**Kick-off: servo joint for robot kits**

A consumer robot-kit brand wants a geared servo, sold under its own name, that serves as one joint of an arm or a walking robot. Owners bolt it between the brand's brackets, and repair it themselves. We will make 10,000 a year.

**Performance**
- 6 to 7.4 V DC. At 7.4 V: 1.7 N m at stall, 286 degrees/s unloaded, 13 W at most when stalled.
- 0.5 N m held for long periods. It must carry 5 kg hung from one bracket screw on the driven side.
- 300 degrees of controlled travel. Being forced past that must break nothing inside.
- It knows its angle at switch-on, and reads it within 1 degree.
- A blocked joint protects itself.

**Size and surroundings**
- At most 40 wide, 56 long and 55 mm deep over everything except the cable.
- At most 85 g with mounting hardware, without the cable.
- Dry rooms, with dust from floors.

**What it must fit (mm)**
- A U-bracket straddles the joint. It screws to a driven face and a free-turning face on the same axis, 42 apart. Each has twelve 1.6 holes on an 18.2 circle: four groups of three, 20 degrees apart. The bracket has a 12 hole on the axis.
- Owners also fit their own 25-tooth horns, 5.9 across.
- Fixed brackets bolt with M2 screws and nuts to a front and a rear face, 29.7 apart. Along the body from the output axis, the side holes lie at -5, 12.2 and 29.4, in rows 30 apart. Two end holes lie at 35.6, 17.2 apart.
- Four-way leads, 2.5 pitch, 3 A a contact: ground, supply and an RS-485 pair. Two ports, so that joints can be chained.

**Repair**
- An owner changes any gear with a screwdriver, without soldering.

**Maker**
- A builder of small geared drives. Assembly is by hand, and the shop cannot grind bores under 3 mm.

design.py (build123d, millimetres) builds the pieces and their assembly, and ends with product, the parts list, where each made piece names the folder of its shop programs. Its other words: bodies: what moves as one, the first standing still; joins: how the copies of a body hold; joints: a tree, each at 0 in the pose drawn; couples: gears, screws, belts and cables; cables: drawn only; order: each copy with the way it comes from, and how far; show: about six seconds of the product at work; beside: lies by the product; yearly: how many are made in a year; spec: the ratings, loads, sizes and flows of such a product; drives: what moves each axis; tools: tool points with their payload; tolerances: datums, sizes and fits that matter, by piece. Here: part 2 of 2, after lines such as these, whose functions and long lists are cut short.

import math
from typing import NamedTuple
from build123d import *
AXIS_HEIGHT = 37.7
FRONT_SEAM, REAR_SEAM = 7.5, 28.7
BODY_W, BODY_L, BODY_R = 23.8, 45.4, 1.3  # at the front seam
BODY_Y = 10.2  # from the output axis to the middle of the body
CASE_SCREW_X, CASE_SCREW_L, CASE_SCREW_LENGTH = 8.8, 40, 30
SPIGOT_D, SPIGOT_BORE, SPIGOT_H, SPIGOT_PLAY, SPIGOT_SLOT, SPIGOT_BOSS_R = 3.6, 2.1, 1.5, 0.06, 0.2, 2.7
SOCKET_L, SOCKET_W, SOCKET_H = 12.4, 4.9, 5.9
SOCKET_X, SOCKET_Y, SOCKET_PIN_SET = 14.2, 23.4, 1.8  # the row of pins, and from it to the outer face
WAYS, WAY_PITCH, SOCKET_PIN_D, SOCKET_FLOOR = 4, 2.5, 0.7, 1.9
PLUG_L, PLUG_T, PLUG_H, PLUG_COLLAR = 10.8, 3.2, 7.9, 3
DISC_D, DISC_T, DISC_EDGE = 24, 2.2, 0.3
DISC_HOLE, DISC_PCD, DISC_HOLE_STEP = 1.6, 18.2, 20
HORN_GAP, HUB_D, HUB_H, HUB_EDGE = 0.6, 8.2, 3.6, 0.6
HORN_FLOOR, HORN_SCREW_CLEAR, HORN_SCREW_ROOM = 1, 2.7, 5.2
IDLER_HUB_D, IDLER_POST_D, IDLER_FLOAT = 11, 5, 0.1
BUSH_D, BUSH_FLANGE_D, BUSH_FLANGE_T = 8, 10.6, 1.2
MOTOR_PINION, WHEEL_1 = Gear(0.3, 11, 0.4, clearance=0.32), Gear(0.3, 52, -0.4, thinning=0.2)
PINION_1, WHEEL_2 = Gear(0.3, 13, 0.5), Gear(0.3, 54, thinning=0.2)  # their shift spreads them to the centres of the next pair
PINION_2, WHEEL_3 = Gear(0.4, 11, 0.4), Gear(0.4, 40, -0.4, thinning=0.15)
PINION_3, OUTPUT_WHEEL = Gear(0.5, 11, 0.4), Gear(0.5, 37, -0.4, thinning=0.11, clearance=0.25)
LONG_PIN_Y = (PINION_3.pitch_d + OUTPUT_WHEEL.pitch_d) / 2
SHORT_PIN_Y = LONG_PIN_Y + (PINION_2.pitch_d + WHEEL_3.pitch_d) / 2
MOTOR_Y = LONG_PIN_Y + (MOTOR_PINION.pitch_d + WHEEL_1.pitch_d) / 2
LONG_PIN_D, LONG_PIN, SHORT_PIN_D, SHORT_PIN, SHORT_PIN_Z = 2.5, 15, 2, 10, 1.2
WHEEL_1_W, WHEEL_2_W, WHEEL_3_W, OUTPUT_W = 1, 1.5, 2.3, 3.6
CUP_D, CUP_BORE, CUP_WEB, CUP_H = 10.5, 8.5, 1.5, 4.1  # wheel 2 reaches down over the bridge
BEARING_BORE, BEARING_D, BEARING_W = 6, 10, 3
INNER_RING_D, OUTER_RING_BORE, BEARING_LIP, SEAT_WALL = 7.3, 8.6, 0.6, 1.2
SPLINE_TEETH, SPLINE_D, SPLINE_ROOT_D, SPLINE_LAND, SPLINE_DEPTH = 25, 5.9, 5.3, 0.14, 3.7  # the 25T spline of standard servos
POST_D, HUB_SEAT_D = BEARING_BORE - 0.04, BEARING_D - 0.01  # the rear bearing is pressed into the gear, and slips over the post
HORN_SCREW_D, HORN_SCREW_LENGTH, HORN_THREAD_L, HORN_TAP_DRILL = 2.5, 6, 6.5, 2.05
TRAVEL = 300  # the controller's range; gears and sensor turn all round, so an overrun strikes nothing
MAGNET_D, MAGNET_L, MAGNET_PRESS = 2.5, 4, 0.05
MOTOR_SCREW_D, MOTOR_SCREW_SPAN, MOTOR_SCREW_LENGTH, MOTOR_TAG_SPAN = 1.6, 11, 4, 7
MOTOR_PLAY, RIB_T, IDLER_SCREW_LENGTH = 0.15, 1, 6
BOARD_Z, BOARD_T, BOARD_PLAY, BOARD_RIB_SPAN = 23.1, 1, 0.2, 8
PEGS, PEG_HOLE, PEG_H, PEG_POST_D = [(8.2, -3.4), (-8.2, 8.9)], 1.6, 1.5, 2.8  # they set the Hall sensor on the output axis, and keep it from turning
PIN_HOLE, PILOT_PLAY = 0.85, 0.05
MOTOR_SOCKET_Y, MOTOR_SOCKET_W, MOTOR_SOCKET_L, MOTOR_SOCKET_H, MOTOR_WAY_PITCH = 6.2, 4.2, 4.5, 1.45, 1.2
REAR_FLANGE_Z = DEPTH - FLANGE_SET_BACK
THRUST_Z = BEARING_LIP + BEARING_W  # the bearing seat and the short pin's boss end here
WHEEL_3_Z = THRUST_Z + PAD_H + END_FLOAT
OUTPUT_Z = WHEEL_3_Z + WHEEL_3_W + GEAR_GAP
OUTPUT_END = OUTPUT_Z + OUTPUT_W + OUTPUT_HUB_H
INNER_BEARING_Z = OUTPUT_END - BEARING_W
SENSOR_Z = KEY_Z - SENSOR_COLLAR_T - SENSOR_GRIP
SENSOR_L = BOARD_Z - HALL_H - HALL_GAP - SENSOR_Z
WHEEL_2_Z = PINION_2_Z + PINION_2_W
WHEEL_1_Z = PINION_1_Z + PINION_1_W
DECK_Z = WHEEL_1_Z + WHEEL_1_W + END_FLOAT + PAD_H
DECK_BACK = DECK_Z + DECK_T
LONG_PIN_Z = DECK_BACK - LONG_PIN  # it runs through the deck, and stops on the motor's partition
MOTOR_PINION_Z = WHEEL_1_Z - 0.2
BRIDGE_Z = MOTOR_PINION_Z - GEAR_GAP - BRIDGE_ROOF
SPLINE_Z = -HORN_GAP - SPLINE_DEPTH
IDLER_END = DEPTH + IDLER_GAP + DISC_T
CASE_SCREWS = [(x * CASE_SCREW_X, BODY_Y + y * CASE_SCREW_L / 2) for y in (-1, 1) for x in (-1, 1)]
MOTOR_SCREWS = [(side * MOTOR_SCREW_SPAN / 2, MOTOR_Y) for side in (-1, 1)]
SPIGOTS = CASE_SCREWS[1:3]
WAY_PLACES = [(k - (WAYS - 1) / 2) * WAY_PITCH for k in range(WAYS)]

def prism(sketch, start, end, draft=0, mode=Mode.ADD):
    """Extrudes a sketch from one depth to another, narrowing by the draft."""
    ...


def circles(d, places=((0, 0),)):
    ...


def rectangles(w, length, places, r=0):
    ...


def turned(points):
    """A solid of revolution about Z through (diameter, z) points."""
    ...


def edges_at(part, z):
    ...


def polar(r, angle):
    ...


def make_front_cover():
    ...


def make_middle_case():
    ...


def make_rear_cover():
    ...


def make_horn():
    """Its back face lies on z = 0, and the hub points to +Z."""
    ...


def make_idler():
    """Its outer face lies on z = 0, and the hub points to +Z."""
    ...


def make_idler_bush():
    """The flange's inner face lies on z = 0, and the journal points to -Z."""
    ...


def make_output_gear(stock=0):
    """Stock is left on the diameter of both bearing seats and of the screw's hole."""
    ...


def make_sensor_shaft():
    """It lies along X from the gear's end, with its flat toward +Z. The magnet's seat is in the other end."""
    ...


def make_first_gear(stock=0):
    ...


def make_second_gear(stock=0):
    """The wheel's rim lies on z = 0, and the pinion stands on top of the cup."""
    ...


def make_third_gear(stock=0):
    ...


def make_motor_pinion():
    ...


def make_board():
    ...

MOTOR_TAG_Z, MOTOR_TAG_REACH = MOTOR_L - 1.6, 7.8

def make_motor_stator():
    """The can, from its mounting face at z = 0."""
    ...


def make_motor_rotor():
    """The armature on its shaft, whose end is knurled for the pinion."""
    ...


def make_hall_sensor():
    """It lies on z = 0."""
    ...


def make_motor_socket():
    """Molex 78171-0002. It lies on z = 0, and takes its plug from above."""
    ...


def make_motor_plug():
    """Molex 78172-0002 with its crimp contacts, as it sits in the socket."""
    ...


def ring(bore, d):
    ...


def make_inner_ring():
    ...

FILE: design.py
def make_outer_ring():
    with BuildPart() as part:
        add(ring(OUTER_RING_BORE, BEARING_D))
        prism(circles(OUTER_RING_BORE + 0.2), 0.2, BEARING_W - 0.2)
        prism(circles(INNER_RING_D + 0.06), 0, BEARING_W, mode=Mode.SUBTRACT)
    return part.part


def dowel(d, length):
    with BuildPart() as pin:
        prism(circles(d), 0, length)
        chamfer(pin.edges().filter_by(GeomType.CIRCLE), 0.1 * d)
    return pin.part


def screw(d, length, head_d, head_h, pointed=False):
    """A pan head with a cross recess on z = 0, and the shank toward -Z."""
    tip, cone = (0.2 * d, 0.8 * d) if pointed else (0.76 * d, 0.12 * d)
    with BuildPart() as part:
        with BuildSketch(Plane.XZ):
            with BuildLine():
                Polyline((head_d / 2, 0.45 * head_h), (head_d / 2, 0), (d / 2, 0), (d / 2, cone - length), (tip / 2, -length), (0, -length),
                         (0, head_h), (0.25 * head_d, head_h))
                RadiusArc((0.25 * head_d, head_h), (head_d / 2, 0.45 * head_h), 0.35 * head_d)
            make_face()
        revolve(axis=Axis.Z)
        for plane in (Plane.XZ, Plane.YZ):
            with BuildSketch(plane):
                Polygon((-0.29 * head_d, head_h), (-0.08 * head_d, 0.2 * head_h), (0.08 * head_d, 0.2 * head_h), (0.29 * head_d, head_h), align=None)
            extrude(amount=0.06 * head_d, both=True, mode=Mode.SUBTRACT)
    return part.part


def make_nut():
    """ISO 4032 M2."""
    with BuildPart() as nut:
        with BuildSketch():
            RegularPolygon(2, 6, major_radius=False)
        extrude(amount=1.6)
        add(turned([(2, 0), (3.9, 0), (4.8, 0.3), (4.8, 1.3), (3.9, 1.6), (2, 1.6)]), mode=Mode.INTERSECT)
    return nut.part


PLUG_X = SOCKET_PIN_SET - 0.6 - PLUG_T / 2  # from the row of pins to the middle of the plug


def make_socket():
    """Molex 5267-04A. It stands on z = 0, with its pins along Y."""
    pins = [(0, y) for y in WAY_PLACES]
    with BuildPart() as socket:
        prism(rectangles(SOCKET_W, SOCKET_L, [(SOCKET_PIN_SET - SOCKET_W / 2, 0)]), 0, SOCKET_H)
        prism(rectangles(PLUG_T + 0.1, PLUG_L + 0.1, [(PLUG_X, 0)]), SOCKET_FLOOR, SOCKET_H, mode=Mode.SUBTRACT)
        prism(circles(SOCKET_PIN_D, pins), -3, SOCKET_H - 0.6)
    return socket.part


def make_plug():
    """Molex 5264-04 with its crimp contacts. Its nose lies on z = 0, and the wires leave toward +Z."""
    with BuildPart() as plug:
        prism(rectangles(PLUG_T, PLUG_L, [(PLUG_X, 0)], 0.2), 0, PLUG_H)
        chamfer(edges_at(plug, 0), 0.15)
        prism(rectangles(PLUG_T + 0.3, SOCKET_L - 0.4, [(PLUG_X + 0.15, 0)], 0.2), PLUG_H - PLUG_COLLAR, PLUG_H)
        prism(rectangles(0.9, SOCKET_L + 0.8, [(PLUG_X + 0.1, 0)]), PLUG_H - 0.9, PLUG_H)
        prism(rectangles(SOCKET_PIN_D, SOCKET_PIN_D, [(0, y) for y in WAY_PLACES]), 0, 4, mode=Mode.SUBTRACT)
        prism(rectangles(2, 1.8, [(PLUG_X, y) for y in WAY_PLACES]), PLUG_H - 1, PLUG_H, mode=Mode.SUBTRACT)
        prism(rectangles(0.6, 1, [(PLUG_X + PLUG_T / 2, y) for y in WAY_PLACES]), 0.6, SOCKET_H - SOCKET_FLOOR, mode=Mode.SUBTRACT)
    return plug.part


# ---------------------------------------------------------------- places

SERVO = Pos(0, 0, AXIS_HEIGHT) * Rot(-90, 0, 0)
OVER = Rot(0, 180, 0)


def at(x, y, z, turn=0):
    return SERVO * Pos(x, y, z) * Rot(0, 0, turn)


def spot(x, y, z):
    return [round(v, 3) for v in at(x, y, z).position]


def meshing(form, toward, other, other_turn):
    """The turn at which a gear meshes with another that lies in the direction toward, and is turned by other_turn."""
    return toward + (180 - (other_turn - toward - 180) * other.teeth) % 360 / form.teeth


OUTPUT_TURN = 90  # at neutral the sensor shaft's flat faces the motor
GEAR_3_TURN = meshing(PINION_3, -90, OUTPUT_WHEEL, OUTPUT_TURN)
GEAR_2_TURN = meshing(PINION_2, -90, WHEEL_3, GEAR_3_TURN)
GEAR_1_TURN = meshing(PINION_1, 90, WHEEL_2, GEAR_2_TURN)
MOTOR_TURN = meshing(MOTOR_PINION, -90, WHEEL_1, GEAR_1_TURN)
HORN_TURN = OUTPUT_TURN - 7 * 360 / SPLINE_TEETH  # seven teeth round from that flat
PLUG_Z = BOARD_Z - SOCKET_FLOOR
FITTED_PLUG = at(SOCKET_X, SOCKET_Y, PLUG_Z, 180) * OVER

FREE_PLUG = Pos(48.6, -7.2, PLUG_T / 2 - PLUG_X) * Rot(0, 0, -13) * Rot(0, -90, 0) * Rot(-90, 0, 0)
ROWS = Rot(0, 0, 32.6) * Pos(2.6, 0, 0)
NUT_ROWS, NUT_PITCH, SCREW_ROWS, SCREW_PITCH, PER_ROW = (-15.4, -24.4), 7, (-35.4, -43.6), 6.7, 8
SCREW_LEAN = 10
ROW = [k - (PER_ROW - 1) / 2 for k in range(PER_ROW)]
LOOSE_NUTS = [ROWS * Pos(k * NUT_PITCH, y, 0) * Rot(0, 0, 30) for y in NUT_ROWS for k in ROW]
LOOSE_SCREWS = [ROWS * Pos(k * SCREW_PITCH, y, 2 * math.cos(math.radians(SCREW_LEAN))) * Rot(0, 0, -32.6) * Rot(90 - SCREW_LEAN, 0, 0) * Rot(0, 0, 20)
                for y in SCREW_ROWS for k in ROW]

if __name__ == "__main__":
    socket, plug, nut = make_socket(), make_plug(), make_nut()
    inner_ring, outer_ring = make_inner_ring(), make_outer_ring()
    case_screw, idler_screw = screw(2, CASE_SCREW_LENGTH, 3.8, 1.66, True), screw(2, IDLER_SCREW_LENGTH, 3.8, 1.66, True)
    motor_screw, mounting_screw = screw(MOTOR_SCREW_D, MOTOR_SCREW_LENGTH, 3.2, 1.3), screw(2, 6, 4, 1.6)
    assembly = Compound(children=[
        SERVO * make_middle_case(),  # Middle case-1
        SERVO * make_front_cover(),  # Front cover-1
        SERVO * make_rear_cover(),  # Rear cover-1
        *[at(x, y, REAR_FLANGE_Z) * case_screw for x, y in CASE_SCREWS],  # Case screw
        at(0, 0, -HORN_GAP, HORN_TURN + 180) * OVER * make_horn(),  # Horn-1
        at(0, 0, SPLINE_Z - HORN_FLOOR, 20) * OVER * screw(HORN_SCREW_D, HORN_SCREW_LENGTH, 5, 2.1),  # Horn screw, thread lock-1
        at(0, 0, IDLER_END) * OVER * make_idler(),  # Idler disc-1
        at(0, 0, IDLER_END + IDLER_FLOAT) * make_idler_bush(),  # Idler bush-1
        at(0, 0, IDLER_END + IDLER_FLOAT + BUSH_FLANGE_T) * idler_screw,  # Idler screw-1
        at(0, 0, 0, OUTPUT_TURN) * make_output_gear(),  # Output gear-1
        at(0, 0, SENSOR_Z, OUTPUT_TURN + 180) * Rot(0, -90, 0) * make_sensor_shaft(),  # Sensor shaft-1
        *[at(0, 0, z) * inner_ring for z in (BEARING_LIP, INNER_BEARING_Z)],  # Bearing inner ring
        *[at(0, 0, z) * outer_ring for z in (BEARING_LIP, INNER_BEARING_Z)],  # Bearing outer ring
        at(0, LONG_PIN_Y, LONG_PIN_Z) * dowel(LONG_PIN_D, LONG_PIN),  # Long gear pin-1
        at(0, SHORT_PIN_Y, SHORT_PIN_Z) * dowel(SHORT_PIN_D, SHORT_PIN),  # Short gear pin-1
        at(0, LONG_PIN_Y, WHEEL_3_Z, GEAR_3_TURN) * make_third_gear(),  # Third gear-1
        at(0, SHORT_PIN_Y, WHEEL_2_Z + CUP_H + WHEEL_2_W, GEAR_2_TURN + 180) * OVER * make_second_gear(),  # Second gear-1
        at(0, LONG_PIN_Y, WHEEL_1_Z + WHEEL_1_W, GEAR_1_TURN + 180) * OVER * make_first_gear(),  # First gear-1
        at(0, MOTOR_Y, MOTOR_PINION_Z, MOTOR_TURN) * make_motor_pinion(),  # Motor pinion-1
        at(0, MOTOR_Y, DECK_BACK) * make_motor_stator(),  # Motor stator-1
        at(0, MOTOR_Y, DECK_BACK) * make_motor_rotor(),  # Motor rotor-1
        *[at(x, y, DECK_Z) * OVER * motor_screw for x, y in MOTOR_SCREWS],  # Motor screw, thread lock
        at(0, 0, BOARD_Z) * make_board(),  # Control board-1
        at(0, 0, BOARD_Z) * OVER * make_hall_sensor(),  # Hall sensor-1
        at(0, 0, SENSOR_Z + SENSOR_L - MAGNET_L) * dowel(MAGNET_D, MAGNET_L),  # Magnet-1
        at(0, MOTOR_SOCKET_Y, BOARD_Z + BOARD_T) * make_motor_socket(),  # Motor socket-1
        at(0, MOTOR_SOCKET_Y, BOARD_Z + BOARD_T) * make_motor_plug(),  # Motor plug-1
        *[at(side * SOCKET_X, SOCKET_Y, BOARD_Z, 90 + side * 90) * OVER * socket for side in (1, -1)],  # Socket
        FITTED_PLUG * plug,  # Plug-1
        FREE_PLUG * plug,  # Plug-2
        *[place * nut for place in LOOSE_NUTS],  # Mounting nut
        *[place * mounting_screw for place in LOOSE_SCREWS],  # Mounting screw
    ])


# ---------------------------------------------------------------- wiring

FRONT, BACK, DOWN = [0, -1, 0], [0, 1, 0], [0, 0, -1]
WIRE_D, LEAD_D = 1.4, 0.7  # 22 AWG outside, 28 AWG to the motor
LEAD_BOW = [(3.2, 10.9, 25.6), (6.2, 9.4, 28.3), (4.6, 9.2, 31.6)]  # the slack of a motor lead, above the board
CABLE_LOOPS = [  # how each of the four wires lies between the plugs, from the socket's upper way down
    [(16.3, 9.8, 17.2), (21, 8.9, 15), (25, 12.4, 10), (27.3, 18.8, 5), (26, 28, 1.5), (19, 41, 1), (12, 54, 1), (12, 69, 1), (20, 83, 1), (32, 91, 1), (47, 89, 1), (58, 80, 1), (61, 59, 1), (59, 36, 1), (56, 17, 1)],
    [(15.8, 10.5, 15), (20.6, 10.9, 14.5), (24.6, 18.5, 10), (26.4, 28.3, 6), (21, 42, 4), (12, 59, 4), (11, 77, 4), (20, 90, 4), (37, 91, 4), (52, 81, 3), (57, 58, 1), (56, 34, 1), (54, 17, 1)],
    [(15.3, 10.7, 12.6), (20.1, 10.8, 11.5), (24.3, 17.1, 8), (28.5, 24.5, 5.5), (27, 37, 5), (16, 57, 6), (14, 78, 6), (27, 86, 6), (42, 84, 6), (51, 77, 4), (55, 56, 2), (53, 31, 1), (51, 15, 1)],
    [(15.4, 10.4, 10), (19.9, 10.2, 9), (23.2, 16.9, 5.5), (27, 26.9, 3.5), (25, 41, 2), (18, 59, 2), (18, 75, 2), (26, 85, 1), (38, 88, 1), (49, 77, 1), (53, 48, 1), (49, 21, 1)],
]


def route(start, leaves, between, end, arrives):
    """A wire's points, each with its direction."""
    points = [Vector(p) for p in (start, *between, end)]
    ways = [Vector(leaves), *((b - a).normalized() + (c - b).normalized() for a, b, c in zip(points, points[1:], points[2:])), Vector(arrives)]
    return [["case", [round(v, 2) for v in p], [round(v, 3) for v in way.normalized()]] for p, way in zip(points, ways)]


def cable_wire(k):
    """The lead is wired straight through: each wire sits in the same way of both plugs."""
    start, end = (plug * Pos(PLUG_X, WAY_PLACES[-1 - k], PLUG_H - 1) for plug in (FITTED_PLUG, FREE_PLUG))
    return {"d": WIRE_D, "finish": "black rubber", "through": route(start.position, FRONT, CABLE_LOOPS[k], end.position, -end.z_axis.direction)}


def motor_lead(side, colour):
    plug = spot(side * MOTOR_WAY_PITCH / 2, MOTOR_SOCKET_Y + MOTOR_SOCKET_L / 2, BOARD_Z + BOARD_T + 0.9)
    tag = spot(side * MOTOR_TAG_SPAN / 2, MOTOR_Y - MOTOR_TAG_REACH, DECK_BACK + MOTOR_TAG_Z)
    bow = [spot(side * x, y, z) for x, y, z in LEAD_BOW]
    return {"d": LEAD_D, "finish": colour + " plastic", "through": route(plug, DOWN, bow, tag, DOWN)}


def copies(name, count):
    return [f"{name}-{k + 1}" for k in range(count)]


def hinge(name, y, z, **more):
    return {"name": name, "type": "hinge", "on": "case", "moves": name, "at": spot(0, y, z), "axis": FRONT, **more}


def mesh(follows, drive, pinion_form, wheel_form, pinion_copy, wheel_copy):
    return {"follows": follows, "drive": drive, "ratio": -wheel_form.teeth / pinion_form.teeth, "between": [pinion_copy, wheel_copy]}


CASE = {"material": "PA6-GF30", "finish": "#38373b plastic"}
HARD_GEAR = {"material": "case-hardening steel 16MnCr5", "finish": "steel"}
BRASS_GEAR = {"material": "brass C360", "finish": "brass"}
MOTOR = "brushed DC motor 17 x 18, 7.4 V 1.8 A, 11500 rpm, 9.8 mNm at stall, knurled shaft, suppression varistor"
BEARING = "shielded ball bearing MR106ZZ 6x10x3"
DOWEL = {"material": "bearing steel 100Cr6", "finish": "steel"}
MESH_ZONE, SPIGOT_ZONE = 0.14, 0.16  # positions from the long pin, which is one centre of every mesh
ON_SEAM = [0, BODY_Y + BODY_L / 2 - 0.5, FRONT_SEAM]
LONG_SEAT, LONG_SOCKET = [0, LONG_PIN_Y, DECK_Z + 0.5], [0, LONG_PIN_Y, THRUST_Z - 1]
ON_POST, IN_SEAT = [POST_D / 2, 0, OUTPUT_END - 1], [0, 0, THRUST_Z - 1.5]


def held(place, zone=None, band=0.07):
    return {"at": [round(v, 2) for v in place], "size": [-band / 2, band / 2], **({"position": zone} if zone else {})}


product = {
    "name": "SR-508 robot servo",
    "yearly": 10000,
    "pieces": {
        "Front cover": {"folder": "front_cover", **CASE},
        "Middle case": {"folder": "middle_case", **CASE},
        "Rear cover": {"folder": "rear_cover", **CASE},
        "Horn": {"folder": "horn", **CASE},
        "Idler disc": {"folder": "idler_disc", **CASE},
        "Idler bush": {"folder": "idler_bush", "material": "acetal (POM)", "finish": "black plastic"},
        "Output gear": {"folder": "output_gear", **HARD_GEAR},
        "Third gear": {"folder": "third_gear", **HARD_GEAR},
        "Second gear": {"folder": "second_gear", **HARD_GEAR},
        "First gear": {"folder": "first_gear", **HARD_GEAR},
        "Motor pinion": {"folder": "motor_pinion", **BRASS_GEAR},
        "Sensor shaft": {"folder": "sensor_shaft", "material": "acetal (POM)", "finish": "black plastic"},
        "Control board": {"folder": "control_board", "material": "FR4", "finish": "green plastic"},
        "Motor stator": {"bought": MOTOR, "material": "steel", "finish": "zinc steel", "grams": 10,
                         "threads": [{"male": False, "d": MOTOR_SCREW_D, "pitch": 0.35, "from": [x, 0, 0], "to": [x, 0, 2.8]} for x, _ in MOTOR_SCREWS]},
        "Motor rotor": {"bought": MOTOR, "material": "steel", "finish": "steel", "grams": 5},
        "Hall sensor": {"bought": "Hall angle sensor that reads all round, 14 bit, QFN 3x3 (MPS MA732 kind)", "material": "epoxy", "finish": "black plastic", "grams": 0.03},
        "Magnet": {"bought": f"magnet N35 {MAGNET_D}x{MAGNET_L}, magnetised across its diameter", "material": "NdFeB", "finish": "nickel", "grams": 0.15},
        "Bearing inner ring": {"bought": BEARING, "material": "bearing steel 100Cr6", "finish": "steel", "grams": 0.2},
        "Bearing outer ring": {"bought": BEARING, "material": "bearing steel 100Cr6", "finish": "steel", "grams": 0.5},
        "Long gear pin": {"bought": f"hardened and ground dowel pin {LONG_PIN_D}x{LONG_PIN}", **DOWEL},
        "Short gear pin": {"bought": f"hardened and ground dowel pin ISO 8734 {SHORT_PIN_D}x{SHORT_PIN}", **DOWEL},
        "Motor socket": {"bought": "Molex Pico-EZmate 78171-0002 header socket, 2 ways, 2.5 A", "material": "PPS-GF40", "finish": "black plastic", "grams": 0.03},
        "Motor plug": {"bought": "Molex Pico-EZmate 78172-0002 keyed plug with crimp contacts, 2 ways, 2.5 A", "material": "PBT-GF30", "finish": "#f0ede4 plastic", "grams": 0.02},
        "Socket": {"bought": "Molex 5267-04A header socket, 4 ways, 3 A", "material": "PA6", "finish": "#f0ede4 plastic", "grams": 0.4},
        "Plug": {"bought": "Molex 5264-04 plug with crimp contacts, 4 ways, 3 A", "material": "PA6", "finish": "#f0ede4 plastic", "grams": 0.4},
        "Case screw": {"bought": f"TAPPING 2x{CASE_SCREW_LENGTH}"},
        "Idler screw": {"bought": f"TAPPING 2x{IDLER_SCREW_LENGTH}"},
        "Motor screw, thread lock": {"bought": f"ISO7045 M{MOTOR_SCREW_D}x{MOTOR_SCREW_LENGTH}"},
        "Horn screw, thread lock": {"bought": f"ISO7045 M{HORN_SCREW_D}x{HORN_SCREW_LENGTH}", "finish": "nickel"},
        "Mounting screw": {"bought": "ISO7045 M2x6", "finish": "nickel"},
        "Mounting nut": {"bought": "ISO4032 M2", "finish": "zinc steel"},
    },
    "bodies": {
        "case": ["Middle case-1"],
        "output": ["Output gear-1", "Horn-1", "Horn screw, thread lock-1", "Bearing inner ring-1", "Bearing outer ring-2", "Sensor shaft-1", "Magnet-1"],
        "third gear": ["Third gear-1"],
        "second gear": ["Second gear-1"],
        "first gear": ["First gear-1"],
        "rotor": ["Motor rotor-1", "Motor pinion-1"],
        "idler": ["Idler disc-1"],
    },
    "joins": [
        ["Motor pinion-1", "Motor rotor-1", "press"],
        ["Bearing outer ring-1", "Front cover-1", "press"],
        ["Bearing outer ring-2", "Output gear-1", "press"],
        ["Sensor shaft-1", "Output gear-1", "press"],
        ["Magnet-1", "Sensor shaft-1", "press"],
        # both pins are a push fit, and are held captive between the deck and the front cover
        ["Long gear pin-1", "Middle case-1", "press"],
        ["Short gear pin-1", "Middle case-1", "press"],
        ["Socket-1", "Control board-1", "solder"],
        ["Socket-2", "Control board-1", "solder"],
        ["Hall sensor-1", "Control board-1", "solder"],
        ["Motor socket-1", "Control board-1", "solder"],
        ["Motor plug-1", "Motor socket-1", "press"],  # held by its contacts and its friction locks
        ["Plug-1", "Socket-1", "press"],  # held by its contacts and its friction latch, and pulled out by hand
    ],
    "joints": [
        hinge("output", 0, OUTPUT_Z, range=[-TRAVEL / 2, TRAVEL / 2]),
        hinge("third gear", LONG_PIN_Y, OUTPUT_Z),
        hinge("second gear", SHORT_PIN_Y, WHEEL_2_Z),
        hinge("first gear", LONG_PIN_Y, WHEEL_1_Z),
        hinge("rotor", MOTOR_Y, DECK_BACK),
        hinge("idler", 0, IDLER_END - DISC_T / 2),
    ],
    "couples": [
        mesh("third gear", "output", PINION_3, OUTPUT_WHEEL, "Third gear-1", "Output gear-1"),
        mesh("second gear", "third gear", PINION_2, WHEEL_3, "Second gear-1", "Third gear-1"),
        mesh("first gear", "second gear", PINION_1, WHEEL_2, "First gear-1", "Second gear-1"),
        mesh("rotor", "first gear", MOTOR_PINION, WHEEL_1, "Motor pinion-1", "First gear-1"),
    ],
    # Behind fuse, bridge and shunt the motor stalls at 1.7 A and 9.2 mNm: x 240 x 0.77 (four greased meshes) = 1.7 N m; 11500 rpm / 240 = 287 degrees a second
    "drives": [{"joint": "output", "by": ["Motor stator-1", "Motor rotor-1"], "rated": 0.5, "peak": 1.7, "speed": 286, "brake": False}],
    # 5 kg on a hole of the horn is 0.45 N m; the servo stalls at 17.3 kgf cm
    "tools": [{"on": "Horn-1", "at": spot(*polar(DISC_PCD / 2, HORN_TURN), -HORN_GAP - DISC_T), "payload_kg": 5}],
    # Supply: 6 to 7.4 V from the host, 1.7 A at stall, on ways 1 (ground) and 2 of the cable (22 AWG, contacts 3 A).
    #   Both sockets are in parallel, for a chain of servos. The host's switch is the stop; there is no holding brake.
    # Motor rail: the supply behind the 3 A fuse F1 and the reverse-polarity MOSFET Q1, to the bridge Q2 to Q5 (12 A), then by the
    #   motor's plug (2.5 A) and the red and black leads. The gate driver U4 steers each leg by one line, with dead time; equal lines brake the motor.
    # 3.3 V, 40 mA: regulator U2, for the controller U1, the RS-485 transceiver U3 (ways 3 and 4), the Hall sensor U5 and the thermistor.
    # Sensors, all on the board and read by U1: the Hall sensor, the motor's current in the shunt R12, the supply's volts, and the thermistor
    #   TH1 beside the motor. U1 ends each pulse at 2 A, falls back to the lasting 0.5 A after 3 s of stall, and at 70 C brakes the motor by the bridge.
    "cables": [
        *(cable_wire(k) for k in range(WAYS)),
        motor_lead(-1, "black"),
        motor_lead(1, "red"),
    ],
    "order": [
        {"put": ["Middle case-1"]},
        {"group": "motor", "steps": [{"put": ["Motor stator-1", "Motor rotor-1"]}, {"put": ["Motor pinion-1"], "from": FRONT, "travel": 5}]},
        {"put": ["@motor"], "from": BACK, "travel": 25},
        {"put": copies("Motor screw, thread lock", 2), "from": FRONT, "travel": 15},
        {"put": ["Long gear pin-1", "Short gear pin-1"], "from": FRONT, "travel": 16},
        {"put": ["First gear-1"], "from": FRONT, "travel": 16},
        {"put": ["Second gear-1"], "from": FRONT, "travel": 16},
        {"group": "output gear", "steps": [
            {"put": ["Output gear-1"]},
            {"put": ["Bearing inner ring-2", "Bearing outer ring-2"], "from": BACK, "travel": 6},
            {"put": ["Sensor shaft-1"], "from": BACK, "travel": 10},
            {"put": ["Magnet-1"], "from": BACK, "travel": 6}]},
        {"put": ["@output gear"], "from": FRONT, "travel": 26},
        {"put": ["Third gear-1"], "from": FRONT, "travel": 16},
        {"group": "front cover", "steps": [{"put": ["Front cover-1"]}, {"put": ["Bearing inner ring-1", "Bearing outer ring-1"], "from": BACK, "travel": 10}]},
        {"put": ["@front cover"], "from": FRONT, "travel": 16},  # teeth and pins are greased first
        {"group": "board", "steps": [
            {"put": ["Control board-1"]},
            {"put": ["Motor socket-1"], "from": BACK, "travel": 4},
            {"put": ["Hall sensor-1"], "from": FRONT, "travel": 4},
            {"put": copies("Socket", 2), "from": FRONT, "travel": 6}]},
        {"put": ["@board"], "from": BACK, "travel": 20},  # with the motor's leads folded back
        {"put": ["Motor plug-1"], "from": BACK, "travel": 8},
        {"put": ["Rear cover-1"], "from": BACK, "travel": 14},
        {"put": copies("Case screw", 4), "from": BACK, "travel": 34},
        {"put": ["Idler disc-1"], "from": BACK, "travel": 6},
        {"put": ["Idler bush-1"], "from": BACK, "travel": 6},
        {"put": ["Idler screw-1"], "from": BACK, "travel": 8},
        {"put": ["Horn-1"], "from": FRONT, "travel": 6},
        {"put": ["Horn screw, thread lock-1"], "from": FRONT, "travel": 10},  # then the sensor's zero is stored, with the horn at neutral
        {"put": ["Plug-1"], "path": [[0, -4.5, 0], [12, 0, 0]]},
        {"put": ["Plug-2", *copies("Mounting nut", 2 * PER_ROW), *copies("Mounting screw", 2 * PER_ROW)], "from": [0, 0, 1], "travel": 10},
    ],
    "show": [
        {"move": {"output": 150, "idler": 150}, "seconds": 1.2},
        {"move": {"output": -150, "idler": -150}, "seconds": 2},
        {"move": {"output": 60, "idler": 60}, "seconds": 1.4},
        {"move": {"output": -30, "idler": -30}, "seconds": 0.8},
        {"move": {"output": 0, "idler": 0}, "seconds": 0.6},
    ],
    "tolerances": {
        "Middle case": {"datums": [ON_SEAM, LONG_SEAT, ON_POST], "features": [
            held(LONG_SEAT), held(ON_POST, MESH_ZONE, 0.08), held((0, SHORT_PIN_Y, BRIDGE_Z - 1), MESH_ZONE),
            held((0, MOTOR_Y, DECK_Z + 1), MESH_ZONE, 0.08), held((*SPIGOTS[0], FRONT_SEAM + 0.8), SPIGOT_ZONE),
            *(held((x + (PEG_HOLE - PILOT_PLAY) / 2, y, BOARD_Z + BOARD_T / 2)) for x, y in PEGS)]},
        "Front cover": {"datums": [ON_SEAM, LONG_SOCKET, IN_SEAT], "features": [
            held(LONG_SOCKET), held(IN_SEAT, MESH_ZONE, 0.1), held((0, SHORT_PIN_Y, THRUST_Z - 1), MESH_ZONE),
            *(held((x + SPIGOT_D / 2, y, FRONT_SEAM + 0.6), SPIGOT_ZONE) for x, y in SPIGOTS)]},
    },
    "beside": [*copies("Mounting nut", 2 * PER_ROW), *copies("Mounting screw", 2 * PER_ROW)],
    # 66 g net, and 7 g of loose screws and nuts
    "spec": {"grams": 73, "volts": 7.4, "watts": 13, "loads": [{"joint": "output", "newton_metres": 1.7}]},
}
